Subject: A solar rowing boat for our summer range

Hello,

We run a small workshop that supplies museum shops and science centres. We would like a solar rowing boat: a toy in which a seated figure seems to row whenever the sun shines. You would supply the design as a kit of parts, and our own people would put it together with simple jigs. We plan on 2,000 a year.

The rowing has to be convincing. The hands stay on the oars and the body swings with the stroke. More than 6 strokes a second in the water would be a blur. The boat must start by itself at 70% of full sun and stop in the shade, with no battery to change. The label will say 3 V and 0.33 W under way.

Shops will show it in a basin with 40 mm of fresh water, out of doors, for whole afternoons. It should keep at least 5 mm of its rim above the water all round, at every point of the stroke.

It is sold ready built, in a box measuring 270 x 190 x 150 mm inside. It must fit whichever way the oars have stopped. For the post, please keep it under 110 g.

Children will hold an oar to see what happens, and they will pick the boat up by an oar or by whatever stands up highest. Neither should hurt them or break it.

This is a middle-priced gift. Cost matters, but it has to look at home beside hand-made toys.

Kind regards,
Workshop manager

---

## What the sun and the basin allow

Lengths run from the transom's foot, heights from the hull's underside.

- **Power:** 3 V x 110 mA = 0.33 W under way. A 70 x 50 mm panel rated 3 V, 120 mA gives 0.36 W, but only while its cells are cool.
- **Torque:** lifting the wet blades and the figure takes an estimated 1.7 mN·m at the crank, still to be tested.
- **A held oar:** the drive stalls. A fully fed motor would put 1.05 mN·m x 7.17 = 7.5 mN·m on the crank, losses aside.
- **Picked up by a blade:** 97 g is 0.95 N at the blade's tip, 108 mm outside the nearer bearing.

## Choices that shape the boat

| Question | Taken | Alternative | Why it loses |
|---|---|---|---|
| Motor to oars | Belt, 7.2:1 | Direct drive | 1,760 rpm is 29 strokes a second, and 0.53 mN·m is below the 1.7 needed |
| | | One gear pair on the same centres | Needs a 66 mm wheel where the pulley is 36 mm, and cannot slip |
| Panel | Over the figure's head | On the foredeck | The rim is under 50 mm wide beyond 114 mm, so a 70 mm panel would start at 44 mm, where the pulley turns |
| Cranks | In line | Opposed | Both shoulders are on one torso, which cannot take two angles at once |
| Hull | Glued from thin wood | One moulding | A large tool for 2,000 a year, without the hand-made look |

## A figure that never jams the crank

The wire crankshaft lies across the hull, 39 mm up. Its 13 mm throws pass through the figure's hands. The elbows are glued at a 45° bend, so each arm is one 51.8 mm link to the shoulder. The torso rocks on a hip pin 39.5 mm below the shoulders and 55.2 mm from the shaft.

Shortest plus longest link is 13 + 55.2 = 68.2 mm, and the other two add up to 91.3 mm. The crank can therefore turn fully, and the torso swings 40°, from 11.5° aft to 28.5° forward.

## Oars that clear the rim and reach the water

The wire leaves each crank at 27.5° to the shaft and ends in a spoon blade, 65 x 30 mm. With the blades down, the wire passes 5 mm above the rim. The blades reach 52 mm from the axis. The water lies 29 mm below the axis, so they dip 23 mm.

The wire is 1.5 mm spring stainless. Lifted by a blade, it sees 0.95 N x 108 mm / 0.331 mm³ = 310 MPa, against a yield above 1,000 MPa.

Each blade's neck is a socket, 3.6 mm across and closed right round the last 12 mm of wire. In an open half-round cradle, lifting the boat by the blade's tip would peel the glue at 0.95 x 59 / 36 mm³ = 1.6 MPa. If that let go, the boat would drop and a bare wire end would be left by the child's hand. In the socket the wire presses on plastic instead, and the 1 mm walls see 1.6 x 1.5 / (2 x 1) = 1.2 MPa, which is little for ASA. Only glue stops a blade from turning or being pulled straight off, which would bare the wire too, so that joint is to be tested with a hard pull.

The nearer bearing post carries 0.95 x 125.6 / 15 = 8 N. If that acts fore and aft, the post sees 8 x 26.5 / 20.8 = 10 MPa at the sill, which is little for maple. The two posts are prongs of one fork, so their bearing holes are drilled in one pass. The pulley's 9.4 mm hub sits in the fork's 10 mm gap and limits end float to 0.6 mm.

## Turning 0.5 mN·m into a stroke

The bought motor has a 24.4 mm can. Going by the ratings of a similar 300-size motor, it gives 0.53 mN·m at 1,760 rpm. The belt runs from a 4.8 mm pitch diameter to 34.4 mm.

- **Belt pull:** about 0.2 N in each run costs 0.12 mN·m in the motor's sleeves.
- **Working torque:** (0.53 - 0.12) x 7.17 x 0.9 = 2.65 mN·m, against 1.7 needed.
- **Starting torque:** (0.85 - 0.12) x 7.17 x 0.9 = 4.7 mN·m on the panel's 130 mA.
- **Stroke rate:** 1,760 / 7.17 = 245 a minute, or 4.1 a second.

The belt is an endless 40 x 0.8 mm EPDM ring, stretched from 128 to 143 mm, so there is no tensioner. It should slip at about 5.6 mN·m. That is above anything the panel can produce and below the 7.5 mN·m stall.

## Floating with a heavy stern

The hull's underside, sides included, covers about 95 cm². Allowing for the flare, 97 g sinks the boat 97 cm³ / 97 cm² = 1 cm = 10 mm. The stern is 22 mm high and the rim rises 2° toward the bow.

Panel and figure weigh on the stern, so motor and ballast go forward on opposite sides. The motor's 20 g x 15 mm nearly balances an M12 nut's 14 g x 24 mm. The nut has no seat: it is shifted afloat until the boat lies level from side to side, then glued. The head is drilled hollow to lighten the stern.

## What each piece is made of

| Pieces | Material | Process | What it asks of the shape |
|---|---|---|---|
| Bottom, bench supports | Plywood | Routed | Rounded inside corners; seats run past square ends |
| Sides | Spruce, 1.5 mm | Cut flat, bent hot, mitred | Bend in one direction only |
| Transom, bench, crossbar, pads, limbs, feet | Spruce | Routed from sheet | Flat outlines, 1.5 or 2.5 mm |
| Torso, motor bed | Spruce | Routed; torso drilled in a jig | Plain profiles |
| Head | Spruce | Turned, drilled, painted | Neck peg in one piece with the ball |
| Bearing fork | Maple | Routed, drilled | Grain along the prongs |
| Canopy posts | Maple | Sawn from square stick | Constant section |
| Crankshaft | Spring stainless 301 | Wire bending | 3 mm bends; second end bent after fitting |
| Blades, cap | ASA | Injection moulded | No undercuts but the blade's socket, which a sliding pin forms |
| Large pulley | ASA | Injection moulded | Two slides form the belt groove |
| Motor pulley | Acetal | Turned | One chucking |

Motor, belt, panel, nut and 1.2 x 10 mm pivot nails are bought.

## Two leads and no switch

A red and a black lead run from under the panel down the starboard post, through a notch in the bench and along the floor to the motor. Dabs of glue take their strain. The polarity is chosen so that the wet blades sweep aft.

## Building it around a closed belt

1. Glue the hull on a flat board, seal it and float it to find leaks.
2. Fit bench, legs and torso.
3. Away from the boat, loop the belt over the large pulley and hold both in the fork. Press the wire through, with the port forearm already on it, and bend its starboard end in a jig that holds the other crank.
4. Add the other forearm and the upper arms. Slide the blades over the wire's ends, in a jig that holds their angle while the glue sets. Glue the fork into the floor and nail the shoulders.
5. Fit the motor and hook the belt on. Then add head, cap, canopy and panel, and trim with the nut.

The price of this order is service. A new belt means cutting the bent wire and making a new crankshaft.

## Check against the brief

| Target | Verdict |
|---|---|
| Hands on the oars, body swings | Met: the hands run on the cranks, 40° of torso swing |
| At most 6 strokes a second | 4.1 at the rated point; 170 to 300 a minute expected, to be tested |
| Starts at 70% sun | To be tested; about 60% expected. The motor needs 1.7 / (7.17 x 0.9) + 0.12 = 0.38 mN·m and has 0.85 in full sun |
| Stops in shade, no battery | Met: the panel is wired straight to the motor, and shade, at under a fifth of full sun, gives at most 0.85 / 5 = 0.17 mN·m of the 0.38 needed |
| 3 V, 0.33 W | To be tested under way, and missed in hot sun: six cells lose about 2 mV each per °C, so 35 °C of heating leaves 2.6 V x 120 mA = 0.31 W. It needs a panel of higher voltage at the same current, or the buyer's word on a lower label |
| 40 mm of water | Met: blades dip 23 mm |
| 5 mm of rim above water | To be tested; about 8 mm expected at the stern |
| Box 270 x 190 x 150 mm | Met: 238 x 167 x 135 mm with the blades down |
| Under 110 g | About 97 g, to be weighed: 47 g bought, 50 g made. My first budget was 85 g |
| Held oar | Met: 4.7 mN·m / 52 mm = 0.09 N at the blade's edge |
| Picked up by an oar or the top | Wire, fork and blade sockets hold by calculation, as do the canopy posts: 0.95 x 100 / 20.8 = 4.6 MPa even on one; the glued joints are to be tested |
| Afternoons in sun and fresh water | Not met yet: the motor needs a cover or a sealed can, and then a test |
| Put together with simple jigs | To be tried: the workshop makes the wire's last four bends itself, so the jig must be worked out to allow for springback |
| 2,000 a year, middle price | Processes suit the volume; not costed: three moulds, the bought parts and the hand work must be priced before release |
| Hand-made look | Met: hull and body are varnished wood; blades, pulleys and cap are plastic |

Weak spots, of which I accept the first two:

- The boat lies an estimated 1 to 3.5° down by the stern through the stroke.
- The blades reach 13 mm below the hull, so it cannot run on a table.
- The motor is unsealed and sits just above the floor, so a swamped boat must be dried. This one I can't accept yet: the gap is 0.8 mm, which an afternoon's splashes could fill, so the motor needs a cover or a sealed can.

design.py (build123d, millimetres) builds the pieces and their assembly, and ends with product, the parts list, where each made piece names the folder of its shop programs. Its other words: bodies: what moves as one, the first standing still; joins: how the copies of a body hold; joints: a tree, each at 0 in the pose drawn; loops: pins that close a linkage; couples: gears, screws, belts and cables; cables: drawn only; order: each copy with the way it comes from, and how far; show: about six seconds of the product at work; set: formed after fitting; along: threaded on before the wire is fixed; in_place: wound, tied or threaded where it sits; yearly: how many are made in a year; spec: the ratings, loads, sizes and flows of such a product; aside: pushed off its place meanwhile; drives: what moves each axis; tools: tool points with their payload.

FILE: design.py
"""Solar rowing boat: a panel feeds a motor, a belt turns a wire crankshaft with a blade at each end, and its cranks rock a seated figure."""
from math import acos, atan2, cos, degrees, hypot, radians, sin, sqrt, tan

from build123d import *

# X points to the bow, Y to port, Z up. The bottom's underside is z = 0, and the transom's foot x = 0.

# Stock and fits
PLANK = 1.5  # sides, transom and bench
STRIP = 2.5  # limbs, feet, pads and crossbar
PLY = 2.5  # bottom and bench supports
STICK = 5  # posts
CORNER_R = 0.8  # eased edges of the sticks, and routed inside corners
GLUE_PLAY = 0.1  # round and moulded seats, and those that line up the drive and the limbs
SEAT_PLAY = 0.3  # other routed seats; waterproof epoxy fills them and the hull's seams
RUNNING_PLAY, PIN_PLAY = 0.5, 0.3  # the wire and the nails in wood
LEAD_IN = 0.3  # chamfers on bores, mortises and shaft ends
DRILL_POINT = 118
HOUSING_DEPTH = PLY / 2  # seats in the floor
TENON = 3  # tenons of thighs and shins
MORTISE, MORTISE_WIDTH = TENON + STRIP + SEAT_PLAY, STRIP + GLUE_PLAY
OVERRUN = 0.6  # a seat runs this far past a square end, whose corners stop on its radii

# Hull: each side is a straight run, one arc and a straight run, leaning out
FLARE = 6
TRANSOM_RAKE = 11
STERN_HEIGHT = 22
SHEER = 2  # the rim rises toward the bow, degrees
WIDEST_X = 48
SIDE_OFFSET = 43  # from the keel line, square to the side
SIDE_R = 116
STERN_ANGLE = 5.5
BOW_ANGLE = 38.5
HULL_LENGTH = 150
EDGE_BEVEL = 8  # the bottom's aft edge has the bevel cutter's angle, and glue fills the rest

# Bench
BENCH_TOP = 18
BENCH_FRONT = 17.5
LEAD_Y = -23
LEAD_NOTCH = 3
SUPPORT_X, SUPPORT_Y, SUPPORT_LENGTH = 9.5, 18, 13
PAD_X, PAD_LENGTH, PAD_WIDTH = 8.5, 16, 14

# Canopy
POST_X, POST_Y = 11, 32
POST_LENGTH = 100  # over the bench
POST_FOOT = BENCH_TOP - PLY + HOUSING_DEPTH  # the posts go on through the bench into the floor
CANOPY_RAKE = 4
BAR_WIDTH, BAR_FORK = 9.5, 1.5  # crossbar under the panel
PANEL_LENGTH, PANEL_WIDTH, PANEL_THICK, PANEL_EDGE_R, PANEL_CORNER_R = 50, 70, 2.4, 1.4, 1.5
PANEL_AHEAD = 0.5
CELLS, CELL_PITCH, CELL_WIDTH, CELL_LENGTH, CELL_THICK = 6, 7.4, 6.8, 63, 0.2
FINGERS, FINGER_PITCH, FINGER_WIDTH = 3, 2, 0.25
BUSBAR_LENGTH, BUSBAR_WIDTH, RIBBON_WIDTH, RIBBON_THICK = 6.4, 1.8, 0.5, 0.1
SOLDER_PADS = [(-9, -19), (-9, -14)]  # under the panel
SOLDER_D, SOLDER_HEIGHT = 3, 0.5

# Crankshaft
SHAFT_X, SHAFT_Z = 60, 39
WIRE_D, WIRE_BEND_R = 1.5, 3
JOURNAL_HOLE = WIRE_D + RUNNING_PLAY
BEARING_Y, BEARING_HEAD = 7.5, 4.5
SILL_HEIGHT, SILL_R = 10, 3  # the two bearing posts are the prongs of one fork
FORK_WIDTH = 2 * BEARING_Y + STICK
THROW = 13
CRANK_ANGLE = 127  # from the bow, over the top
CRANK_STATIONS = (13, 15.5, 25.5, 28.5)  # where the wire leaves the axis, the pin begins and ends, and it is back on the axis
STEM_ANGLE, STEM_LENGTH = 27.5, 48
BLADE_LAP = 12  # the round wire is glued into the blade's neck
KNURL_LENGTH = 6  # in the middle of the wire, raised to 1.55 and drawn plain

# Blade: rows of (distance from the neck, half width)
BLADE_ROWS = [(0, 2.5), (10, 4.4), (22, 9), (33, 13), (43, 14.8), (52.5, 13), (59, 9), (65, 0)]
BLADE_OVERRUN = (2, -0.7)  # the bowl's curve runs on past both ends, and closes beyond the tip
BLADE_DISH, BLADE_RIM, BLADE_WALL = 26, 1.25, 1.4  # the bowl is turned about a line BLADE_DISH above its edge
SOCKET_D = 3.6  # the neck closes right round the wire

# Belt drive
BELT_D, BELT_Y = 0.8, 1
BELT_BORE = 40  # an endless moulded ring, as sold
PULLEY_D, PULLEY_PITCH_D, PULLEY_THICK = 36, 34.4, 2.8
GROOVE_ANGLE, GROOVE_ROOT = 60, 0.5
RECESS_D, RECESS_DEPTH, ROOT_R = 24.5, 0.5, 0.4
BACK_RECESS_D = 31.8
RING_D, RING_WALL, RING_HEIGHT = 17, 1.1, 3.5
RING_STEP, RING_LIP = 0.4, 0.8  # the ring is thicker below its lip
HUB_D, HUB_LENGTH = 5.2, 9.4
HUB_BORE = 1.48  # through; a push fit on the plain wire, and a press on its knurl
LUG_REACH, LUG_HEIGHT = 10.2, 0.8
WINDOW_LENGTH, WINDOW_WIDTH, WINDOW_R, WINDOW_ANGLE = 1.2, 3.2, 11.1, -50
DRAFT = 1
PINION_D, PINION_PITCH_D, PINION_RIM, PINION_HUB_D = 6.5, 4.8, 4, 5  # motor pulley; the belt bends round six times its cord
PINION_GROOVE_ANGLE, PINION_ROOT_WIDTH = 36, 0.5  # the belt wedges in the groove
PINION_BORE = 1.95  # pressed on the motor's shaft, whose end is knurled to 2.1 and drawn plain
PINION_GAP = 0.5  # to the motor's boss, when the shaft's end is home on the bore's flat floor
RATIO = PULLEY_PITCH_D / PINION_PITCH_D

# Motor and ballast
MOTOR_X, MOTOR_FACE_Y, MOTOR_Z = 89.5, -6, 15.5
MOTOR_D, MOTOR_LENGTH, MOTOR_CAN = 24.4, 18.3, 0.8
MOTOR_SEAM, MOTOR_BAND = 4.5, 7.5  # two fine seams round the can
MOTOR_CAP_SUNK, MOTOR_CAP_RIM, MOTOR_HOLE_D, MOTOR_HOLE_AT = 1.2, 0.8, 3, (-6.5, 1)
MOTOR_NOTCH, MOTOR_NOTCH_ANGLE = 2, 30  # where the rim is staked over the cap
MOTOR_BOSS_D, MOTOR_BOSS_HEIGHT = 6.2, 1.5
MOTOR_SCREWS, MOTOR_SCREW_D, MOTOR_SCREW_PITCH = 6, 1.6, 19
MOTOR_SHAFT_D, MOTOR_SHAFT_LENGTH, MOTOR_BEARING_D = 2, 8, 2.04  # the shaft runs on under the belt's groove
PINION_DEPTH = MOTOR_SHAFT_LENGTH - MOTOR_BOSS_HEIGHT - PINION_GAP
PINION_HUB = BELT_Y - MOTOR_FACE_Y - MOTOR_BOSS_HEIGHT - PINION_GAP - PINION_RIM / 2
TERMINAL, TERMINAL_PITCH = 1, 1.6
BED_LENGTH, BED_WIDTH, BED_HEIGHT, BED_SHOULDER, BED_SEAT = 20, 14, 4.5, 3, 0.8  # saddle under the motor; its shoulder stops the can in the belt's plane
BED_Y = MOTOR_FACE_Y + BED_SHOULDER - BED_WIDTH / 2
NUT_X, NUT_Y, NUT_TURN = 80, 24, 5  # the nut is the trim weight, and has no seat: it is shifted afloat until the boat lies level
NUT_COUNTERSINK = 13
NUT_FLATS, NUT_HEIGHT, NUT_THREAD = 18, 10.8, 12  # ISO 4032 M12

# Figure; its eyes are paint, and are left off
HIP_X, HIP_Z = 7.2, 23
TORSO_THICK, TORSO_SEAT, TORSO_CHAMFER = 8, 3.3, 2
SHOULDER_HEIGHT = 39.5
TORSO_ROWS = [(-TORSO_SEAT, 9.7), (10, 9.7), (35, 15), (42.5, 15), (45, 7)]  # (height over the hip, half width)
JOINT_GAP = 0.3
LIMB_GAP = 0.6  # beside the torso, which swells when wet
LIMB_WIDTH, SHIN_WIDTH = 7.5, 6.5
UPPER_ARM, FOREARM, HAND_HOLE = 25, 31, 2.2  # the hand's hole passes over the crank's bends
ELBOW_BEND, ELBOW_REBATE = 45, 0.8  # the forearm's corner is glued into a rebate, which makes both arms alike
ARM_REACH = hypot(UPPER_ARM + FOREARM * cos(radians(ELBOW_BEND)), FOREARM * sin(radians(ELBOW_BEND)))
THIGH, THIGH_ANGLE, SHIN_ANGLE, KNEE_R = 31, 15.5, -70, 3
FOOT_HEEL, FOOT_TOE, FOOT_WIDTH, TOE_WIDTH = 6, 10.5, 9.5, 7
PIN_D, PIN_LENGTH, PIN_HEAD_D, PIN_HEAD, PIN_PILOT, PILOT_DEPTH = 1.2, 10, 3, 0.9, 1, 7.5
PIN_HOLE = PIN_D + PIN_PLAY
HEAD_D, HEAD_CHIN, HEAD_CROWN = 26.5, 12.5, 8
HOLLOW_D, HOLLOW_DEPTH = 19, 12  # the head is drilled out to lighten the stern
NECK_HOLE, NECK_LENGTH = 4, 7
CAP_TILT, CAP_RIM, CAP_HEIGHT, CAP_WALL, CAP_SEAT = 6, 4, 10, 1.1, 2
CAP_D, CAP_TOP_D, CAP_EDGE_R = 27, 25.4, 1.6
PEAK_REACH, PEAK_LENGTH, PEAK_WIDTH, PEAK_THICK = 23, 32, 20, 1

# Leads: points along the starboard post from under the panel, then down to the floor and along it
LEAD_D = 0.7
BEHIND_POST = STICK / 2 + LEAD_D - POST_Y
LEAD_ON_POST = [(-6.5, -23, POST_LENGTH - 4), (-2, -27.5, POST_LENGTH - 7), *[(0, BEHIND_POST, z) for z in (86, 78, 64, 50, 34, 20, 12)]]
LEAD_ON_FLOOR = [(8, -26.5, 23.5), (3, -24, 22.5), (0.2, LEAD_Y, 19.5), (0.3, LEAD_Y, 14), (4.5, -24, 7.5), (15, -26, 6), (25, -21.5, 7), (33.5, -17, 8), (45, -20, 7.5), (61, -22, 9.5), (70, -23, 13.5)]


def polar(length, angle):
    return Vector(length, 0).rotate(Axis.Z, angle)


def heading(way):
    return degrees(atan2(way.Y, way.X))


def knuckle(start, first, second, end):
    """Where a link of length first from start meets one of length second from end, to the left of the line between them."""
    span = (end - start).length
    return start + polar(first, heading(end - start) + degrees(acos((first**2 + span**2 - second**2) / (2 * first * span))))


# The linkage, as (x, z) seen from starboard
SHAFT, HIP, MOTOR = Vector(SHAFT_X, SHAFT_Z), Vector(HIP_X, HIP_Z), Vector(MOTOR_X, MOTOR_Z)
HAND = SHAFT + polar(THROW, CRANK_ANGLE)
SHOULDER = knuckle(HIP, SHOULDER_HEIGHT, ARM_REACH, HAND)
ELBOW = knuckle(HAND, FOREARM, UPPER_ARM, SHOULDER)
TORSO_LEAN = heading(SHOULDER - HIP) - 90
KNEE = HIP + polar(THIGH, THIGH_ANGLE)
SHIN = (PLY + STRIP - KNEE.Y) / sin(radians(SHIN_ANGLE))
ANKLE = KNEE + polar(SHIN, SHIN_ANGLE)
THIGH_Y = TORSO_ROWS[0][1] + LIMB_GAP + STRIP / 2
SHIN_Y = THIGH_Y - STRIP
UPPER_ARM_Y = TORSO_ROWS[2][1] + LIMB_GAP + STRIP / 2
FOREARM_Y = UPPER_ARM_Y + STRIP - ELBOW_REBATE
NECK_HEIGHT = TORSO_ROWS[-1][0]

# Planes of the hull
SIDE_PLANE = Plane((0, 0, 0), x_dir=(1, 0, 0), z_dir=(0, sin(radians(FLARE)), cos(radians(FLARE))))
TRANSOM_PLANE = Plane((0, 0, 0), x_dir=(0, 1, 0), z_dir=(cos(radians(TRANSOM_RAKE)), 0, sin(radians(TRANSOM_RAKE))))
RIM_PLANE = Plane((-STERN_HEIGHT * tan(radians(TRANSOM_RAKE)), 0, STERN_HEIGHT), x_dir=(cos(radians(SHEER)), 0, sin(radians(SHEER))), y_dir=(0, 1, 0))
ARC_CENTRE = Vector(WIDEST_X, SIDE_OFFSET - SIDE_R)


def side_points(inset):
    """The port side's face, inset from the outside, on SIDE_PLANE: past the stern, the arc's start, middle and end, past the bow."""
    aft, middle, fore = (ARC_CENTRE + polar(SIDE_R - inset, 90 + a) for a in (STERN_ANGLE, 0, -BOW_ANGLE))
    return aft - polar(HULL_LENGTH / 3, STERN_ANGLE), aft, middle, fore, fore + polar(HULL_LENGTH / 3, -BOW_ANGLE)


def inside_half_beam(x, z):
    """Half the width inside the hull, along the straight run near the stern."""
    aft = side_points(PLANK)[1]
    return (aft.Y + (x - aft.X) * tan(radians(STERN_ANGLE)) + z * sin(radians(FLARE))) / cos(radians(FLARE))


def post_seats(low, high, places):
    """Upright seats for the raked canopy posts, between two heights."""
    rake = tan(radians(CANOPY_RAKE))
    with BuildSketch(mode=Mode.PRIVATE) as seats:
        with Locations(*places), Locations(((BENCH_TOP - (low + high) / 2) * rake, 0)):
            RectangleRounded(STICK + SEAT_PLAY + (high - low) * rake, STICK + SEAT_PLAY, CORNER_R)
    return seats.sketch


POST_PLACES = [(POST_X, -POST_Y), (POST_X, POST_Y)]


def mouths(piece):
    """The edges round the seats and mortises in a flat piece's top."""
    return [edge for wire in piece.faces().filter_by(Plane.XY).sort_by(Axis.Z)[-1].inner_wires() for edge in wire.edges()]


def make_bottom():
    stern, aft, middle, fore, bow = side_points(PLANK)
    aft_edge = Plane((PLANK / cos(radians(TRANSOM_RAKE)), 0, 0), z_dir=(cos(radians(EDGE_BEVEL)), 0, sin(radians(EDGE_BEVEL))))
    with BuildPart() as bottom:
        with BuildSketch(SIDE_PLANE):
            with BuildLine():
                ThreePointArc(aft, middle, fore)
                Polyline(fore, bow, (stern.X, bow.Y), stern, aft)
            make_face()
        extrude(amount=STERN_HEIGHT, both=True)
        for plane, keep in ((Plane.XY, Keep.TOP), (Plane.XY.offset(PLY), Keep.BOTTOM), (aft_edge, Keep.TOP), (Plane.XZ, Keep.BOTTOM)):
            split(bisect_by=plane, keep=keep)
        mirror(about=Plane.XZ)
        with BuildSketch(Plane.XY.offset(PLY)):
            with Locations((SHAFT_X, 0)):
                RectangleRounded(STICK + GLUE_PLAY, FORK_WIDTH + 2 * OVERRUN, CORNER_R)
            add(post_seats(PLY - HOUSING_DEPTH, PLY, POST_PLACES))
            with Locations((SUPPORT_X, -SUPPORT_Y), (SUPPORT_X, SUPPORT_Y)):
                SlotCenterToCenter(SUPPORT_LENGTH, PLY + SEAT_PLAY)
            with Locations((ANKLE.X, -SHIN_Y), (ANKLE.X, SHIN_Y)):
                SlotOverall(MORTISE, MORTISE_WIDTH)
        extrude(amount=-HOUSING_DEPTH, mode=Mode.SUBTRACT)
        with BuildSketch(Plane.XY.offset(PLY)):
            with Locations((MOTOR_X, BED_Y)):
                RectangleRounded(BED_LENGTH + 2 * OVERRUN, BED_WIDTH + GLUE_PLAY, CORNER_R)
        extrude(amount=-BED_SEAT, mode=Mode.SUBTRACT)
        chamfer(mouths(bottom), LEAD_IN)
    return bottom.part


def make_port_side():
    outer, inner = side_points(0), side_points(PLANK)
    with BuildPart() as side:
        with BuildSketch(SIDE_PLANE):
            with BuildLine():
                ThreePointArc(*outer[1:4])
                Polyline(outer[3], outer[4], inner[4], inner[3])
                ThreePointArc(*inner[1:4])
                Polyline(inner[1], inner[0], outer[0], outer[1])
            make_face()
        extrude(amount=2 * STERN_HEIGHT, both=True)
        # Chine, rim, stern end and the mitre at the stem
        for plane, keep in ((Plane.XY, Keep.TOP), (RIM_PLANE, Keep.BOTTOM), (TRANSOM_PLANE, Keep.TOP), (Plane.XZ, Keep.BOTTOM)):
            split(bisect_by=plane, keep=keep)
    return side.part


def make_starboard_side():
    with BuildPart() as side:
        mirror(make_port_side(), about=Plane.XZ)
    return side.part


def make_transom():
    height = STERN_HEIGHT / cos(radians(TRANSOM_RAKE))
    foot, top = inside_half_beam(0, 0), inside_half_beam(RIM_PLANE.origin.X, STERN_HEIGHT)
    with BuildPart() as transom:
        with BuildSketch():
            Polygon((-foot, 0), (foot, 0), (top, height), (-top, height), align=None)
        extrude(amount=PLANK)
    return transom.part


def make_bench():
    under = BENCH_TOP - PLANK
    back = PLANK / cos(radians(TRANSOM_RAKE)) - under * tan(radians(TRANSOM_RAKE))
    aft, fore = inside_half_beam(back, under), inside_half_beam(BENCH_FRONT, under)
    with BuildPart() as bench:
        with BuildSketch():
            Polygon((back, -aft), (BENCH_FRONT, -fore), (BENCH_FRONT, fore), (back, aft), align=None)
            with Locations((back, LEAD_Y)):
                SlotCenterToCenter(LEAD_NOTCH, LEAD_NOTCH, mode=Mode.SUBTRACT)
            with Locations((HIP_X, -THIGH_Y), (HIP_X, THIGH_Y)):
                SlotOverall(MORTISE, MORTISE_WIDTH, mode=Mode.SUBTRACT)
            add(post_seats(under, BENCH_TOP, POST_PLACES), mode=Mode.SUBTRACT)
        extrude(amount=PLANK)
        chamfer(mouths(bench), LEAD_IN)
    return bench.part


def make_bench_support():
    with BuildPart() as support:
        with BuildSketch():
            Rectangle(SUPPORT_LENGTH, BENCH_TOP - PLANK - PLY + HOUSING_DEPTH, align=(Align.CENTER, Align.MIN))
        extrude(amount=PLY / 2, both=True)
    return support.part


def make_post_pad():
    with BuildPart() as pad:
        with BuildSketch():
            Rectangle(PAD_LENGTH, PAD_WIDTH)
            add(post_seats(BENCH_TOP, BENCH_TOP + STRIP, [(POST_X - PAD_X, 0)]), mode=Mode.SUBTRACT)
        extrude(amount=STRIP)
        chamfer(mouths(pad), LEAD_IN)
    return pad.part


def make_canopy_post():
    """The origin is level with the bench's top."""
    with BuildPart() as post:
        with BuildSketch(Plane.XY.offset(POST_LENGTH)):
            RectangleRounded(STICK, STICK, CORNER_R)
        extrude(amount=-(POST_LENGTH + POST_FOOT + STICK))
        split(bisect_by=Plane.XY.rotated((0, CANOPY_RAKE, 0)).offset(-POST_FOOT))
    return post.part


def make_crossbar():
    with BuildPart() as bar:
        with BuildSketch():
            Rectangle(BAR_WIDTH, 2 * (POST_Y - STICK / 2 + BAR_FORK))
            with Locations((0, -POST_Y), (0, POST_Y)):
                RectangleRounded(STICK + SEAT_PLAY, STICK + SEAT_PLAY, CORNER_R, mode=Mode.SUBTRACT)
        extrude(amount=-STRIP)
    return bar.part


def make_bearing_post():
    """Both posts and the sill between their feet, with the grain upright; the journals lie along Y, through the origin."""
    with BuildPart() as post:
        with BuildSketch(Plane.YZ):
            with Locations((0, BEARING_HEAD)):
                Rectangle(FORK_WIDTH, BEARING_HEAD + SHAFT_Z - PLY + HOUSING_DEPTH, align=(Align.CENTER, Align.MAX))
            with Locations((0, PLY + SILL_HEIGHT - SHAFT_Z)):
                RectangleRounded(FORK_WIDTH - 2 * STICK, SHAFT_Z, SILL_R, align=(Align.CENTER, Align.MIN), mode=Mode.SUBTRACT)
        extrude(amount=STICK / 2, both=True)
        Cylinder(JOURNAL_HOLE / 2, FORK_WIDTH, rotation=(90, 0, 0), mode=Mode.SUBTRACT)
    return post.part


def make_motor_bed():
    """The hollow is open to starboard, and ends at the shoulder."""
    with BuildPart() as bed:
        Box(BED_LENGTH, BED_WIDTH, BED_HEIGHT, align=(Align.CENTER, Align.CENTER, Align.MIN))
        with BuildSketch(Plane.XZ.offset(BED_WIDTH / 2)):
            with Locations((0, MOTOR_Z - PLY + BED_SEAT)):
                Circle((MOTOR_D + GLUE_PLAY) / 2)
        extrude(amount=BED_SHOULDER - BED_WIDTH, mode=Mode.SUBTRACT)
    return bed.part


def make_foot():
    """The ankle's mortise is at the origin."""
    ball = FOOT_TOE - TOE_WIDTH / 2
    with BuildPart() as foot:
        with BuildSketch() as sole:
            with BuildLine():
                Polyline((ball, TOE_WIDTH / 2), (-FOOT_HEEL, FOOT_WIDTH / 2), (-FOOT_HEEL, -FOOT_WIDTH / 2), (ball, -TOE_WIDTH / 2))
                ThreePointArc((ball, -TOE_WIDTH / 2), (FOOT_TOE, 0), (ball, TOE_WIDTH / 2))
            make_face()
            fillet(sole.vertices().group_by(Axis.X)[0], STRIP)
            SlotOverall(MORTISE, MORTISE_WIDTH, mode=Mode.SUBTRACT)
        extrude(amount=STRIP)
        chamfer(mouths(foot), LEAD_IN)
    return foot.part


def near(sketch, points):
    return [sketch.vertices().sort_by_distance(point)[0] for point in points]


def make_thigh():
    """From the hip along X; a heel under the hip stands on the bench, with a tenon."""
    heel, level = HIP_Z - BENCH_TOP, Rot(0, 0, -THIGH_ANGLE)
    with BuildPart() as thigh:
        with BuildSketch() as outline:
            Circle(LIMB_WIDTH / 2)
            Rectangle(THIGH + LIMB_WIDTH / 2, LIMB_WIDTH, align=(Align.MIN, Align.CENTER))
            with Locations(level):
                Rectangle(LIMB_WIDTH, heel, align=(Align.CENTER, Align.MAX))
                Rectangle(TENON, heel + PLANK, align=(Align.CENTER, Align.MAX))
            corners = [(-TENON / 2, -heel), (TENON / 2, -heel), (LIMB_WIDTH / 2, -heel / 2)]
            fillet(near(outline, [(level * Pos(corner)).position for corner in corners]), CORNER_R)
            fillet(near(outline, [(THIGH + LIMB_WIDTH, LIMB_WIDTH)]), KNEE_R)
            Circle(PIN_HOLE / 2, mode=Mode.SUBTRACT)
        extrude(amount=STRIP / 2, both=True)
    return thigh.part


def make_shin():
    """From the knee along X; the ankle is cut level, with a tenon that is glued in the foot and pilots it in the floor."""
    ankle = Pos(SHIN, 0) * Rot(0, 0, -SHIN_ANGLE)
    with BuildPart() as shin:
        with BuildSketch() as outline:
            Circle(SHIN_WIDTH / 2)
            Rectangle(SHIN + SHIN_WIDTH, SHIN_WIDTH, align=(Align.MIN, Align.CENTER))
            with Locations(ankle):
                Rectangle(SHIN, SHIN, align=(Align.CENTER, Align.MAX), mode=Mode.SUBTRACT)
                Rectangle(TENON, STRIP + HOUSING_DEPTH - JOINT_GAP, align=(Align.CENTER, Align.MAX))
            fillet(near(outline, [(ankle * Pos(x, 0)).position for x in (-TENON / 2, TENON / 2)]), CORNER_R)
        extrude(amount=STRIP / 2, both=True)
    return shin.part


def make_torso():
    """The hip's axis is Y, the chest faces X."""
    with BuildPart() as torso:
        with BuildSketch(Plane.YZ):
            Polygon(*[(half, height) for height, half in TORSO_ROWS], *[(-half, height) for height, half in TORSO_ROWS[::-1]], align=None)
        extrude(amount=TORSO_THICK / 2, both=True)
        chamfer(torso.edges().filter_by(Axis.Y).group_by(Axis.Z)[0].sort_by(Axis.X)[-1], TORSO_CHAMFER)  # room to rock forward
        with Locations((0, 0, NECK_HEIGHT)):
            Hole(NECK_HOLE / 2, NECK_LENGTH + 1)
        for height, half in ((0, TORSO_ROWS[0][1]), (SHOULDER_HEIGHT, TORSO_ROWS[2][1])):
            with Locations(*[Plane((0, side * half, height), z_dir=(0, side, 0)) for side in (-1, 1)]):
                Hole(PIN_PILOT / 2, PILOT_DEPTH)
    return torso.part


ELBOW_CORNER = Vector(UPPER_ARM - (LIMB_WIDTH + GLUE_PLAY) / 2 / sin(radians(ELBOW_BEND)), 0)


def make_upper_arm():
    """From the shoulder along X. The rebate's corner lies on the middle line, so that one piece serves both sides."""
    with BuildPart() as arm:
        with BuildSketch():
            Circle(LIMB_WIDTH / 2)
            Rectangle(UPPER_ARM + LIMB_WIDTH / 2, LIMB_WIDTH, align=(Align.MIN, Align.CENTER))
            Circle(PIN_HOLE / 2, mode=Mode.SUBTRACT)
        extrude(amount=STRIP / 2, both=True)
        with BuildSketch(Plane.XY.offset(STRIP / 2)):
            with Locations(Pos(ELBOW_CORNER) * Rot(0, 0, ELBOW_BEND)):
                RectangleRounded(2 * LIMB_WIDTH, 2 * LIMB_WIDTH, CORNER_R, align=(Align.MIN, Align.MAX))
        extrude(amount=-ELBOW_REBATE, mode=Mode.SUBTRACT)
    return arm.part


def make_forearm():
    """From the hand along X; the elbow's lower corner is cut to follow the upper arm, and the upper one nests in its rebate."""
    with BuildPart() as arm:
        with BuildSketch() as outline:
            Circle(LIMB_WIDTH / 2)
            Rectangle(FOREARM + LIMB_WIDTH / 2, LIMB_WIDTH, align=(Align.MIN, Align.CENTER))
            chamfer(near(outline, [(FOREARM + LIMB_WIDTH, LIMB_WIDTH)]), STRIP)
            fillet(near(outline, [(FOREARM + LIMB_WIDTH, -LIMB_WIDTH)]), CORNER_R)
            Circle(HAND_HOLE / 2, mode=Mode.SUBTRACT)
        extrude(amount=STRIP / 2, both=True)
    return arm.part


def ball_radius(height):
    return sqrt((HEAD_D / 2) ** 2 - height**2)


def make_head():
    """A ball about the origin, with its neck peg turned on."""
    peg, end = (NECK_HOLE - GLUE_PLAY) / 2, -HEAD_CHIN - NECK_LENGTH
    chin, crown = (ball_radius(HEAD_CHIN), -HEAD_CHIN), (ball_radius(HEAD_CROWN), HEAD_CROWN)
    hollow, floor = HOLLOW_D / 2, HEAD_CROWN - HOLLOW_DEPTH
    with BuildPart() as head:
        with BuildSketch(Plane.XZ) as section:
            with BuildLine():
                Polyline(crown, (hollow, HEAD_CROWN), (hollow, floor), (0, floor - hollow / tan(radians(DRILL_POINT / 2))), (0, end), (peg, end), (peg, -HEAD_CHIN), chin)
                ThreePointArc(chin, (HEAD_D / 2, 0), crown)
            make_face()
            chamfer(near(section, [(peg, end)]), JOINT_GAP)
        revolve(axis=Axis.Z)
    return head.part


def make_cap():
    """The rim is z = 0; a band inside it is hollowed to the head."""
    with BuildPart() as cap:
        Cone(CAP_D / 2, CAP_TOP_D / 2, CAP_HEIGHT, align=(Align.CENTER, Align.CENTER, Align.MIN))
        fillet(cap.edges().sort_by(Axis.Z)[-1], CAP_EDGE_R)
        with BuildSketch():
            with Locations((PEAK_REACH - PEAK_LENGTH / 2, 0)):
                Ellipse(PEAK_LENGTH / 2, PEAK_WIDTH / 2)
        extrude(amount=PEAK_THICK)
        with BuildSketch(Plane.XZ) as room:
            band = [(ball_radius(CAP_RIM + z) + GLUE_PLAY / 2, z) for z in (0, CAP_SEAT / 2, CAP_SEAT)]
            top = (CAP_TOP_D / 2 - CAP_WALL, CAP_HEIGHT - CAP_WALL)
            with BuildLine():
                ThreePointArc(*band)
                Polyline(band[2], top, (0, top[1]), (0, 0), band[0])
            make_face()
            fillet(near(room, [top]), CAP_EDGE_R - CAP_WALL)
        revolve(axis=Axis.Z, mode=Mode.SUBTRACT)
    return cap.part


def crank_corners():
    """The corners of the wire's centre line as (along the shaft, out from it), from blade to blade."""
    leave, pin_start, pin_end, back = CRANK_STATIONS
    half = [Vector(leave, 0), Vector(pin_start, THROW), Vector(pin_end, THROW), Vector(back, 0), Vector(back, 0) + polar(STEM_LENGTH, STEM_ANGLE)]
    return [Vector(-corner.X, corner.Y) for corner in half[::-1]] + half


NECK_AT = crank_corners()[-1] - polar(BLADE_LAP, STEM_ANGLE)


def make_crank():
    """One wire through both journals and the pulley, with both cranks and paddle stems in the XY plane. The -X end is bent after fitting."""
    with BuildPart() as crank:
        with BuildLine() as path:
            FilletPolyline(*crank_corners(), radius=WIRE_BEND_R)
        with BuildSketch(Plane(path.line @ 0, z_dir=path.line % 0)):
            Circle(WIRE_D / 2)
        sweep(path=path.line)
        chamfer(crank.faces().filter_by(GeomType.PLANE).edges(), LEAD_IN)
    return crank.part


def make_blade():
    """A spoon along X, hollow upward, with its rim at z = 0 and a closed socket for the wire."""
    spine = BLADE_DISH - BLADE_RIM
    past, closing = BLADE_OVERRUN
    length = BLADE_ROWS[-1][0]
    radii = [(x, hypot(half, BLADE_DISH)) for x, half in BLADE_ROWS] + [(length + past, BLADE_DISH + closing)]
    with BuildPart() as blade:
        with BuildSketch():
            with BuildLine():
                Spline(*BLADE_ROWS, *[(x, -half) for x, half in BLADE_ROWS[-2::-1]])
                Line((0, -BLADE_ROWS[0][1]), BLADE_ROWS[0])
            make_face()
        extrude(amount=BLADE_DISH / 2, dir=(0, 0, -1))
        for wall, mode in ((0, Mode.INTERSECT), (BLADE_WALL, Mode.SUBTRACT)):
            with BuildSketch(Plane.XZ):
                with BuildLine():
                    back = Spline((-past, spine + radii[0][1] - wall), *[(x, spine + r - wall) for x, r in radii])
                    Polyline(back @ 0, (-past, spine), (length + past, spine), back @ 1)
                make_face()
            revolve(axis=Axis((0, 0, spine), (1, 0, 0)), mode=mode)
        with BuildSketch(Plane.XZ):
            with BuildLine():
                Polyline((BLADE_LAP, SOCKET_D / 2), (0, SOCKET_D / 2), (0, 0), (BLADE_LAP + SOCKET_D / 2, 0))
                RadiusArc((BLADE_LAP, SOCKET_D / 2), (BLADE_LAP + SOCKET_D / 2, 0), SOCKET_D / 2)
            make_face()
        revolve(axis=Axis.X)
        with BuildSketch(Plane.YZ):
            Circle((WIRE_D + GLUE_PLAY) / 2)
        extrude(amount=BLADE_LAP + GLUE_PLAY, mode=Mode.SUBTRACT)
    return blade.part


def make_large_pulley():
    """About Z, with the belt at z = 0 and the ring toward +Z."""
    taper, flank = tan(radians(DRAFT)), tan(radians(GROOVE_ANGLE / 2))
    apex = PULLEY_PITCH_D / 2 - BELT_D / 2 / sin(radians(GROOVE_ANGLE / 2))
    root, rim, face = PULLEY_PITCH_D / 2 - GROOVE_ROOT, PULLEY_D / 2, PULLEY_THICK / 2
    web, ring, hub = face - RECESS_DEPTH, RING_D / 2, HUB_D / 2
    near_end, far_end = BELT_Y + HUB_LENGTH / 2, BELT_Y - HUB_LENGTH / 2
    bore, top, lean = HUB_BORE / 2, web + RING_HEIGHT, RING_HEIGHT * taper
    with BuildPart() as pulley:
        with BuildSketch(Plane.XZ) as section:
            Polygon((bore, far_end), (hub, far_end), (hub, -web), (BACK_RECESS_D / 2, -web), (BACK_RECESS_D / 2 + RECESS_DEPTH, -face), (rim, -face),
                    (rim, -(rim - apex) * flank), (root, -(root - apex) * flank), (root, (root - apex) * flank), (rim, (rim - apex) * flank),
                    (rim, face), (RECESS_D / 2, face), (RECESS_D / 2, web),
                    (ring + RING_STEP + lean, web), (ring + RING_STEP, top - RING_LIP), (ring, top - RING_LIP), (ring, top), (ring - RING_WALL, top), (ring - RING_WALL - lean, web),
                    (hub, web), (hub - (near_end - web) * taper, near_end), (bore, near_end), align=None)
            chamfer(near(section, [(bore, near_end), (bore, far_end)]), LEAD_IN)
            fillet(near(section, [(hub, -web), (hub, web), (ring - RING_WALL, web), (ring + RING_STEP, web), (RECESS_D / 2, web), (BACK_RECESS_D / 2, -web)]), ROOT_R)
            fillet(near(section, [(root, side * (root - apex) * flank) for side in (-1, 1)] + [(ring, top - RING_LIP)]), ROOT_R / 2)
        revolve(axis=Axis.Z)
        with BuildSketch(Plane.XY.offset(web)):
            with PolarLocations(LUG_REACH, 2, WINDOW_ANGLE):
                RectangleRounded(LUG_REACH - ring + RING_WALL / 2, WINDOW_WIDTH, ROOT_R, align=(Align.MAX, Align.CENTER))
        extrude(amount=LUG_HEIGHT)
        with BuildSketch():
            with PolarLocations(WINDOW_R, 2, WINDOW_ANGLE):
                RectangleRounded(WINDOW_LENGTH, WINDOW_WIDTH, ROOT_R)
        extrude(amount=face, both=True, mode=Mode.SUBTRACT)
    return pulley.part


def pinion_groove(radius):
    """The corners of the motor pulley's groove on its +Z side, as (radius, z): at the root, and at that radius."""
    half = radians(PINION_GROOVE_ANGLE / 2)
    apex = PINION_PITCH_D / 2 - BELT_D / 2 / sin(half)
    return [(apex + PINION_ROOT_WIDTH / 2 / tan(half), PINION_ROOT_WIDTH / 2), (radius, (radius - apex) * tan(half))]


def make_motor_pulley():
    """About Z, with the belt at z = 0 and the hub toward the motor, +Z."""
    flank = pinion_groove(PINION_D / 2)
    with BuildPart() as pulley:
        with BuildSketch(Plane.XZ) as section:
            bore, half = PINION_BORE / 2, PINION_RIM / 2
            end = half + PINION_HUB
            floor = end - PINION_DEPTH
            Polygon((0, -half), (PINION_D / 2, -half), *[(r, -z) for r, z in flank[::-1]], *flank, (PINION_D / 2, half),
                    (PINION_HUB_D / 2, half), (PINION_HUB_D / 2, end), (bore, end), (bore, floor), (0, floor), align=None)
            chamfer(section.vertices().group_by(Axis.Y)[-1], LEAD_IN)
        revolve(axis=Axis.Z)
    return pulley.part


def make_belt():
    """Round the large pulley at the origin and the motor's on +X."""
    span, large, small = (MOTOR - SHAFT).length, PULLEY_PITCH_D / 2, PINION_PITCH_D / 2
    leaves = degrees(acos((large - small) / span))
    on_large = [polar(large, a) for a in (leaves, 180, -leaves)]
    on_small = [Vector(span, 0) + polar(small, a) for a in (-leaves, 0, leaves)]
    with BuildPart() as belt:
        with BuildLine() as path:
            ThreePointArc(*on_large)
            Line(on_large[2], on_small[0])
            ThreePointArc(*on_small)
            Line(on_small[2], on_large[0])
        with BuildSketch(Plane(path.line @ 0, z_dir=path.line % 0)):
            Circle(BELT_D / 2)
        sweep(path=path.line)
    return belt.part


def make_motor():
    """The front face is z = 0, the can lies toward +Z."""
    with BuildPart() as motor:
        Cylinder(MOTOR_D / 2, MOTOR_LENGTH, align=(Align.CENTER, Align.CENTER, Align.MIN))
        fillet(motor.edges().sort_by(Axis.Z)[0], MOTOR_CAN)
        Cylinder(MOTOR_BOSS_D / 2, MOTOR_BOSS_HEIGHT, align=(Align.CENTER, Align.CENTER, Align.MAX))
        with Locations((0, 0, MOTOR_LENGTH - MOTOR_SEAM), (0, 0, MOTOR_LENGTH - MOTOR_SEAM - MOTOR_BAND)):
            Torus(MOTOR_D / 2, MOTOR_CAN / 4, mode=Mode.SUBTRACT)
        with Locations((0, 0, MOTOR_LENGTH)):
            CounterBoreHole(MOTOR_D / 2 - MOTOR_CAN - MOTOR_CAP_RIM, MOTOR_D / 2 - MOTOR_CAN, MOTOR_CAP_SUNK / 2, MOTOR_CAP_SUNK)
            with Locations(MOTOR_HOLE_AT):
                Hole(MOTOR_HOLE_D / 2, MOTOR_SEAM)
            with PolarLocations(MOTOR_D / 2, 1, MOTOR_NOTCH_ANGLE):
                Box(3 * MOTOR_CAN, MOTOR_NOTCH, MOTOR_CAP_SUNK, mode=Mode.SUBTRACT)
        with BuildSketch():
            with PolarLocations(MOTOR_SCREW_PITCH / 2, MOTOR_SCREWS):
                Circle(MOTOR_SCREW_D / 2)
        extrude(amount=MOTOR_BOSS_HEIGHT, mode=Mode.SUBTRACT)
        Cylinder(MOTOR_BEARING_D / 2, 2 * (MOTOR_LENGTH - MOTOR_SEAM), mode=Mode.SUBTRACT)
        with Locations((-MOTOR_D / 2, 0, MOTOR_LENGTH - MOTOR_CAP_SUNK)), GridLocations(0, TERMINAL_PITCH, 1, 2):
            Box(2 * TERMINAL, TERMINAL, TERMINAL)
    return motor.part


def make_motor_shaft():
    with BuildPart() as shaft:
        with BuildSketch(Plane.XY.offset(-MOTOR_SHAFT_LENGTH)):
            Circle(MOTOR_SHAFT_D / 2)
        extrude(amount=MOTOR_SHAFT_LENGTH + MOTOR_LENGTH - MOTOR_SEAM - JOINT_GAP)
        chamfer(shaft.edges().sort_by(Axis.Z)[0], LEAD_IN)
    return shaft.part


def make_ballast_nut():
    corner = NUT_FLATS / 2 / cos(radians(30))
    face, past = NUT_FLATS / 2 - LEAD_IN, corner + LEAD_IN
    bevel = (past - face) * tan(radians(30))
    with BuildPart() as nut:
        with BuildSketch():
            RegularPolygon(corner, 6)
        extrude(amount=NUT_HEIGHT)
        with BuildSketch(Plane.XZ):
            Polygon((NUT_THREAD / 2, 0), (face, 0), (past, bevel), (past, NUT_HEIGHT - bevel), (face, NUT_HEIGHT), (NUT_THREAD / 2, NUT_HEIGHT), align=None)
        revolve(axis=Axis.Z, mode=Mode.INTERSECT)
        chamfer(nut.edges().filter_by(GeomType.CIRCLE).group_by(SortBy.RADIUS)[0], (NUT_COUNTERSINK - NUT_THREAD) / 2)
    return nut.part


def make_pivot_nail():
    """The head's underside is z = 0."""
    with BuildPart() as nail:
        with BuildSketch(Plane.XZ):
            with BuildLine():
                Polyline((0, PIN_HEAD), (0, -PIN_LENGTH), (PIN_D / 2, PIN_D - PIN_LENGTH), (PIN_D / 2, 0), (PIN_HEAD_D / 2, 0))
                TangentArc((0, PIN_HEAD), (PIN_HEAD_D / 2, 0), tangent=(1, 0))
            make_face()
        revolve(axis=Axis.Z)
    return nail.part


def make_panel():
    """Backing board and resin of the solar panel, with its two solder pads underneath."""
    with BuildPart() as panel:
        with BuildSketch():
            RectangleRounded(PANEL_LENGTH, PANEL_WIDTH, PANEL_CORNER_R)
        extrude(amount=PANEL_THICK)
        fillet(panel.edges().group_by(Axis.Z)[-1], PANEL_EDGE_R)
        with Locations((0, 0, PANEL_THICK)), GridLocations(CELL_PITCH, 0, CELLS, 1):
            Box(CELL_WIDTH, CELL_LENGTH, CELL_THICK, align=(Align.CENTER, Align.CENTER, Align.MAX), mode=Mode.SUBTRACT)
        with Locations(*SOLDER_PADS):
            Cylinder(SOLDER_D / 2, SOLDER_HEIGHT, align=(Align.CENTER, Align.CENTER, Align.MAX))
    return panel.part


def make_panel_cell():
    with BuildPart() as cell:
        Box(CELL_WIDTH, CELL_LENGTH, CELL_THICK, align=(Align.CENTER, Align.CENTER, Align.MAX))
    return cell.part


def make_panel_ribbon():
    """The ribbon that joins the cells in series, with their busbars and collecting fingers."""
    with BuildPart() as ribbon:
        with BuildSketch():
            Rectangle(PANEL_LENGTH - 2 * PANEL_EDGE_R, RIBBON_WIDTH)  # its tabs from cell to cell are drawn as one strip
            with GridLocations(CELL_PITCH, 0, CELLS, 1):
                Rectangle(BUSBAR_LENGTH, BUSBAR_WIDTH)
            with GridLocations(CELL_PITCH, 0, CELLS, 1), GridLocations(FINGER_PITCH, 0, FINGERS, 1):
                Rectangle(FINGER_WIDTH, CELL_LENGTH - 1)
        extrude(amount=RIBBON_THICK)
    return ribbon.part


def upright(point, y, angle=0):
    """Stands a piece's XY plane fore and aft at (x, z), with its X at that angle and its Z to starboard."""
    return Pos(point.X, y, point.Y) * Rot(90, 0, 0) * Rot(0, 0, angle)


def spot(point, y=0):
    return [point.X, y, point.Y]

SIDES = (-1, 1)  # starboard, port
TORSO_PLACE = Pos(HIP_X, 0, HIP_Z) * Rot(0, -TORSO_LEAN, 0)
HEAD_PLACE = TORSO_PLACE * Pos(0, 0, NECK_HEIGHT + HEAD_CHIN)
CAP_PLACE = HEAD_PLACE * Rot(0, -CAP_TILT, 0) * Pos(0, 0, CAP_RIM)
CANOPY_PLACE = Pos(POST_X, 0, BENCH_TOP) * Rot(0, -CANOPY_RAKE, 0)
PANEL_PLACE = CANOPY_PLACE * Pos(PANEL_AHEAD, 0, POST_LENGTH)
MOTOR_PLACE = upright(MOTOR, MOTOR_FACE_Y)
CRANK_PLACES = [Location(Plane(spot(SHAFT), x_dir=(0, side, 0), y_dir=spot(polar(1, CRANK_ANGLE)))) for side in SIDES]
BLADE_PLACES = [place * Pos(NECK_AT) * Rot(0, 0, STEM_ANGLE) * Rot(90 - 90 * side, 0, 0) for side, place in zip(SIDES, CRANK_PLACES)]
NAIL_PLACES = [Location(Plane(spot(point, side * (y + STRIP / 2 + JOINT_GAP)), z_dir=(0, side, 0))) for point, y in ((HIP, THIGH_Y), (SHOULDER, UPPER_ARM_Y)) for side in SIDES]

if __name__ == "__main__":
    support, pad, canopy_post = make_bench_support(), make_post_pad(), make_canopy_post()
    foot, shin, thigh, upper_arm, forearm = make_foot(), make_shin(), make_thigh(), make_upper_arm(), make_forearm()
    blade, nail, cell = make_blade(), make_pivot_nail(), make_panel_cell()
    assembly = Compound(children=[
        Location() * make_bottom(),  # Bottom-1
        Location() * make_port_side(),  # Port side-1
        Location() * make_starboard_side(),  # Starboard side-1
        Location(TRANSOM_PLANE) * make_transom(),  # Transom-1
        *[upright(Vector(SUPPORT_X, PLY - HOUSING_DEPTH), side * SUPPORT_Y) * support for side in SIDES],  # Bench support
        Pos(0, 0, BENCH_TOP - PLANK) * make_bench(),  # Bench-1
        *[Pos(PAD_X, side * POST_Y, BENCH_TOP) * pad for side in SIDES],  # Post pad
        *[CANOPY_PLACE * Pos(0, side * POST_Y, 0) * canopy_post for side in SIDES],  # Canopy post
        CANOPY_PLACE * Pos(0, 0, POST_LENGTH) * make_crossbar(),  # Crossbar-1
        PANEL_PLACE * make_panel(),  # Panel-1
        *[PANEL_PLACE * Pos(0, 0, PANEL_THICK) * place * cell for place in GridLocations(CELL_PITCH, 0, CELLS, 1)],  # Panel cell
        PANEL_PLACE * Pos(0, 0, PANEL_THICK) * make_panel_ribbon(),  # Panel ribbon-1
        Pos(SHAFT_X, 0, SHAFT_Z) * make_bearing_post(),  # Bearing post-1
        Pos(MOTOR_X, BED_Y, PLY - BED_SEAT) * make_motor_bed(),  # Motor bed-1
        MOTOR_PLACE * make_motor(),  # Motor-1
        MOTOR_PLACE * make_motor_shaft(),  # Motor shaft-1
        upright(MOTOR, BELT_Y) * make_motor_pulley(),  # Motor pulley-1
        upright(SHAFT, BELT_Y, heading(MOTOR - SHAFT)) * make_belt(),  # Belt-1
        upright(SHAFT, BELT_Y, CRANK_ANGLE) * make_large_pulley(),  # Large pulley-1
        CRANK_PLACES[1] * make_crank(),  # Crank-1
        *[place * blade for place in BLADE_PLACES],  # Blade
        Pos(NUT_X, NUT_Y, PLY) * Rot(0, 0, NUT_TURN) * make_ballast_nut(),  # Ballast nut-1
        *[Pos(ANKLE.X, side * SHIN_Y, PLY) * foot for side in SIDES],  # Foot
        *[upright(KNEE, side * SHIN_Y, SHIN_ANGLE) * shin for side in SIDES],  # Shin
        *[upright(HIP, side * THIGH_Y, THIGH_ANGLE) * thigh for side in SIDES],  # Thigh
        TORSO_PLACE * make_torso(),  # Torso-1
        HEAD_PLACE * make_head(),  # Head-1
        CAP_PLACE * make_cap(),  # Cap-1
        *[upright(SHOULDER, side * UPPER_ARM_Y, heading(ELBOW - SHOULDER)) * Rot(90 + 90 * side, 0, 0) * upper_arm for side in SIDES],  # Upper arm
        *[upright(HAND, side * FOREARM_Y, heading(ELBOW - HAND)) * forearm for side in SIDES],  # Forearm
        *[place * nail for place in NAIL_PLACES],  # Pivot nail
    ])


def made(material, finish, *names):
    return {name: {"folder": name.lower().replace(" ", "_"), "material": material, "finish": finish} for name in names}


def lead(pad, finish, side):
    """From a solder pad down the inboard face of the starboard post, through the bench's notch and along the floor to a motor terminal."""
    apart = side * (LEAD_D + GLUE_PLAY) / 2
    way = [(PANEL_PLACE * Pos(*pad, -SOLDER_HEIGHT)).position]
    way += [(CANOPY_PLACE * Pos(x + apart, y, z)).position for x, y, z in LEAD_ON_POST]
    way += [Vector(x, y + apart, z) for x, y, z in LEAD_ON_FLOOR]
    way += [(MOTOR_PLACE * Pos(-MOTOR_D / 2 - TERMINAL, side * TERMINAL_PITCH / 2, MOTOR_LENGTH - MOTOR_CAP_SUNK)).position]
    return {"d": LEAD_D, "finish": finish, "through": [["hull", list(point)] for point in way]}


def pairs(first, second, how="glue"):
    """Joins the starboard and the port copy of first to second, or to its copy on the same side."""
    return [[f"{first}-{n}", second if second.endswith("-1") else f"{second}-{n}", how] for n in (1, 2)]


def swing(angle):
    """The range that a turn of the crank gives a joint whose angle follows from the shoulder's and the hand's place."""
    hands = [SHAFT + polar(THROW, CRANK_ANGLE + a) for a in range(360)]
    angles = [angle(SHOULDER, HAND) - angle(knuckle(HIP, SHOULDER_HEIGHT, ARM_REACH, hand), hand) for hand in hands]
    return [round(min(angles), 1), round(max(angles), 1)]


HIP_RANGE = swing(lambda shoulder, hand: heading(shoulder - HIP))
SHOULDER_RANGE = swing(lambda shoulder, hand: heading(hand - shoulder) - heading(shoulder - HIP))
UP, AXIS = [0, 0, 1], [0, 1, 0]
CANOPY_UP = spot(polar(1, 90 + CANOPY_RAKE))
MOTOR_NAME = "solar DC motor, 310 size, 0.7 to 5 V, 52 mA at 2 V, can 24.4 x 18.3, knurled shaft 2 x 8"
PANEL_NAME = "solar panel 70 x 50, 3 V 120 mA"
MOTOR_TORQUE, MOTOR_STALL, MOTOR_RPM = 0.00053, 0.00105, 1760  # N m
MOTOR_START = 0.00085  # N m on all that the panel gives, 130 mA
# The belt is stretched from 128 to 143: each run pulls 0.2 N, and wet it slips at about 5.6 mN m on the crank, above the motor's peak
BELT_PULL, BELT_EFFICIENCY = 0.2, 0.9
SLEEVE_SPAN, SLEEVE_FRICTION = 14.5, 0.15  # the motor's two bearings
SLEEVE_LOAD = 2 * BELT_PULL * (1 + 2 * (BELT_Y - MOTOR_FACE_Y) / SLEEVE_SPAN)
BELT_DRAG = SLEEVE_LOAD * SLEEVE_FRICTION * MOTOR_SHAFT_D / 2000  # N m that the belt's pull costs the motor

product = {
    "name": "Solar rowing boat",
    "yearly": 2000,
    "pieces": {
        **made("spruce", "maple", "Port side", "Starboard side", "Transom", "Crossbar", "Motor bed"),
        **made("spruce", "maple", "Foot", "Shin", "Thigh", "Torso", "Upper arm", "Forearm"),
        **made("spruce", "white paint", "Head"),
        **made("spruce", "teak", "Bench", "Post pad"),  # under a darker varnish
        **made("plywood", "maple", "Bottom", "Bench support"),
        **made("maple", "maple", "Bearing post", "Canopy post"),
        **made("ASA", "black plastic", "Cap", "Large pulley"),
        **made("ASA", "white plastic", "Blade"),
        **made("acetal (POM)", "white plastic", "Motor pulley"),  # a UV-stabilised grade
        "Crank": {"folder": "crank", "material": "stainless spring steel 301", "finish": "stainless steel", "set": True},
        "Motor": {"bought": MOTOR_NAME, "material": "steel", "finish": "zinc steel", "grams": 20},
        "Motor shaft": {"bought": MOTOR_NAME, "material": "steel", "finish": "steel", "grams": 0.6},
        "Belt": {"bought": f"endless round drive belt, EPDM 60 Shore A, {BELT_BORE} x {BELT_D}", "material": "rubber EPDM", "finish": "black rubber", "grams": 0.08},
        "Panel": {"bought": PANEL_NAME, "material": "FR4", "finish": "#15122a plastic", "grams": 10.8},
        "Panel cell": {"bought": PANEL_NAME, "material": "silicon", "finish": "#22307e plastic", "grams": 0.18},
        "Panel ribbon": {"bought": PANEL_NAME, "material": "copper", "finish": "#e4e6f0 paint", "grams": 0.1},
        "Ballast nut": {"bought": "ISO4032 M12", "finish": "zinc steel"},
        "Pivot nail": {"bought": "round-head nail 1.2 x 10, black stainless", "material": "stainless steel 304", "finish": "blackened steel", "grams": 0.11},
    },
    "bodies": {
        "hull": ["Bottom-1"],
        "rotor": ["Motor shaft-1", "Motor pulley-1"],
        "crankshaft": ["Large pulley-1", "Crank-1", "Blade-1", "Blade-2"],
        "torso": ["Torso-1", "Head-1", "Cap-1", *[f"Pivot nail-{n}" for n in (1, 2, 3, 4)]],
        "right arm": ["Upper arm-1", "Forearm-1"],
        "left arm": ["Upper arm-2", "Forearm-2"],
    },
    "joins": [
        *[[a, b, "glue"] for a, b in (
            ("Transom-1", "Bottom-1"), ("Port side-1", "Bottom-1"), ("Starboard side-1", "Bottom-1"), ("Port side-1", "Transom-1"), ("Starboard side-1", "Transom-1"),
            ("Port side-1", "Starboard side-1"), ("Bench-1", "Port side-1"), ("Bench-1", "Starboard side-1"), ("Bench-1", "Transom-1"),
            ("Bearing post-1", "Bottom-1"), ("Motor bed-1", "Bottom-1"), ("Motor-1", "Motor bed-1"), ("Ballast nut-1", "Bottom-1"),
            ("Panel-1", "Crossbar-1"), ("Head-1", "Torso-1"), ("Cap-1", "Head-1"))],
        *pairs("Bench support", "Bottom-1"), *pairs("Bench support", "Bench-1"), *pairs("Post pad", "Bench-1"),
        *pairs("Canopy post", "Bottom-1"), *pairs("Canopy post", "Bench-1"), *pairs("Canopy post", "Post pad"), *pairs("Canopy post", "Crossbar-1"), *pairs("Canopy post", "Panel-1"),
        *pairs("Foot", "Bottom-1"), *pairs("Shin", "Foot"), *pairs("Thigh", "Shin"), *pairs("Thigh", "Bench-1"),
        *pairs("Forearm", "Upper arm"), *pairs("Blade", "Crank-1"),
        ["Large pulley-1", "Crank-1", "press"], ["Motor pulley-1", "Motor shaft-1", "press"],
        *[[f"Panel cell-{n + 1}", "Panel-1", "glue"] for n in range(CELLS)], ["Panel ribbon-1", "Panel cell-1", "glue"],  # soldered and potted by the panel's maker
    ],
    "joints": [
        {"name": "crank", "type": "hinge", "on": "hull", "moves": "crankshaft", "at": spot(SHAFT), "axis": AXIS},
        {"name": "motor", "type": "hinge", "on": "hull", "moves": "rotor", "at": spot(MOTOR, MOTOR_FACE_Y), "axis": AXIS},
        {"name": "hip", "type": "hinge", "on": "hull", "moves": "torso", "at": spot(HIP), "axis": AXIS, "range": HIP_RANGE},
        {"name": "right shoulder", "type": "hinge", "on": "torso", "moves": "right arm", "at": spot(SHOULDER, -UPPER_ARM_Y), "axis": AXIS, "range": SHOULDER_RANGE},
        {"name": "left shoulder", "type": "hinge", "on": "torso", "moves": "left arm", "at": spot(SHOULDER, UPPER_ARM_Y), "axis": AXIS, "range": SHOULDER_RANGE},
    ],
    "loops": [{"between": [arm, "crankshaft"], "at": spot(HAND, side * FOREARM_Y), "axis": AXIS} for arm, side in zip(("right arm", "left arm"), SIDES)],
    "couples": [{"follows": "motor", "drive": "crank", "between": ["Motor pulley-1", "Large pulley-1"], "belt": "Belt-1"}],
    "drives": [{"joint": "crank", "by": ["Motor-1", "Motor shaft-1"], "rated": round((MOTOR_TORQUE - BELT_DRAG) * RATIO * BELT_EFFICIENCY, 4),
                "peak": round((MOTOR_START - BELT_DRAG) * RATIO * BELT_EFFICIENCY, 4), "speed": round(MOTOR_RPM * 6 / RATIO, -1)}],
    "tools": [{"on": f"Blade-{n}", "at": list((place * Pos(BLADE_ROWS[-1][0], 0, 0)).position), "payload_kg": 0} for n, place in zip((1, 2), BLADE_PLACES)],
    # One rail: the panel's 3 V, 120 mA in full sun, wired straight to the motor (110 mA under way, 130 stalled) by the red and the black lead.
    # There is no cell, switch, driver, brake or sensor: it starts at about 60% of full sun, and shade stops it. The polarity sweeps the wet blades aft.
    # The leads, 30 AWG, are soldered at both ends; dabs of glue beside the pads, on the post and on the motor take their strain and are not drawn
    "cables": [lead(SOLDER_PADS[0], "red plastic", -1), lead(SOLDER_PADS[1], "black plastic", 1)],
    "order": [
        # The hull is glued on a flat board, which sets the sides and the transom flush with the bottom
        {"put": ["Bottom-1"]},
        {"put": ["Transom-1"], "from": [-1, 0, 0], "travel": 20},
        {"put": ["Port side-1"], "from": [0, 1, 0], "travel": 60},
        {"put": ["Starboard side-1"], "from": [0, -1, 0], "travel": 60},
        # Its outside and seams now get a sealing coat of varnish, and it is floated for an hour to find leaks
        {"put": ["Bench support-1", "Bench support-2"], "from": UP, "travel": 30},
        {"put": ["Bench-1"], "from": UP, "travel": 20},
        *[step for n in (1, 2) for step in (
            {"group": f"leg {n}", "steps": [
                {"put": [f"Foot-{n}"]},
                {"put": [f"Shin-{n}"], "from": UP, "travel": 10}]},
            {"put": [f"@leg {n}"], "from": UP, "travel": 30})],
        {"group": "figure", "steps": [
            {"put": ["Torso-1"]},
            {"put": ["Thigh-1"], "from": [0, -1, 0], "travel": 15},
            {"put": ["Thigh-2"], "from": [0, 1, 0], "travel": 15},
            {"put": ["Pivot nail-1"], "from": [0, -1, 0], "travel": 15},
            {"put": ["Pivot nail-2"], "from": [0, 1, 0], "travel": 15}]},
        {"put": ["@figure"], "from": UP, "travel": 60},  # the mortises in bench and floor set the knees
        # The crankshaft is built on the bench, with no glue near its journals
        {"group": "wire", "steps": [
            {"put": ["Crank-1"]},
            {"put": ["Forearm-2"], "along": "Crank-1"}]},
        {"group": "crankshaft", "steps": [
            {"put": ["Large pulley-1"]},
            {"put": ["Belt-1"], "in_place": "opened"},
            {"put": ["Bearing post-1"], "from": [0, 0, -1], "travel": 30},
            {"put": ["@wire"], "from": [0, 1, 0], "travel": 110},  # its straight end is pressed through to a depth stop, then bent in a flat jig that holds the other crank
            {"put": ["Forearm-1"], "along": "Crank-1"},  # over the free end, before its blade is on
            *[step for n, side in zip((1, 2), SIDES) for step in (
                {"put": [f"Upper arm-{n}"], "from": [0, -side, 0], "travel": 10},
                {"put": [f"Blade-{n}"], "from": spot(polar(sin(radians(STEM_ANGLE)), CRANK_ANGLE), side * cos(radians(STEM_ANGLE))), "travel": 15})]]},  # slid over the wire's end, in a jig that sets its angle
        {"put": ["@crankshaft"], "from": UP, "travel": 70},
        {"put": ["Pivot nail-3"], "from": [0, -1, 0], "travel": 15},
        {"put": ["Pivot nail-4"], "from": [0, 1, 0], "travel": 15},
        {"put": ["Motor bed-1"], "from": UP, "travel": 30},
        {"group": "drive", "steps": [
            {"put": ["Motor-1", "Motor shaft-1"]},
            {"put": ["Motor pulley-1"], "from": [0, 1, 0], "travel": 15}]},
        {"put": ["@drive"], "from": UP, "travel": 45, "aside": {"Belt-1": [0, PINION_RIM, 0]}},  # the belt is held aside, then hooked over the motor's pulley
        {"put": ["Head-1"], "from": spot(polar(1, 90 + TORSO_LEAN)), "travel": 20},
        {"put": ["Cap-1"], "from": spot(polar(1, 90 + TORSO_LEAN + CAP_TILT)), "travel": 20},
        {"put": ["Canopy post-1", "Canopy post-2"], "from": CANOPY_UP, "travel": 30},
        {"put": ["Post pad-1", "Post pad-2"], "from": CANOPY_UP, "travel": POST_LENGTH + 10},  # down the posts, which locate them
        {"put": ["Crossbar-1"], "from": CANOPY_UP, "travel": 15},
        {"put": ["Panel-1", *[f"Panel cell-{n + 1}" for n in range(CELLS)], "Panel ribbon-1"], "from": UP, "travel": 15},
        {"put": ["Ballast nut-1"], "from": UP, "travel": 50},
    ],
    "show": [{"move": {"crank": 1440}, "seconds": 6, "steady": True}],
    "spec": {"grams": 85, "volts": 3, "watts": 0.33,
             "loads": [{"joint": "crank", "newton_metres": round(MOTOR_STALL * RATIO, 4)}]},
}
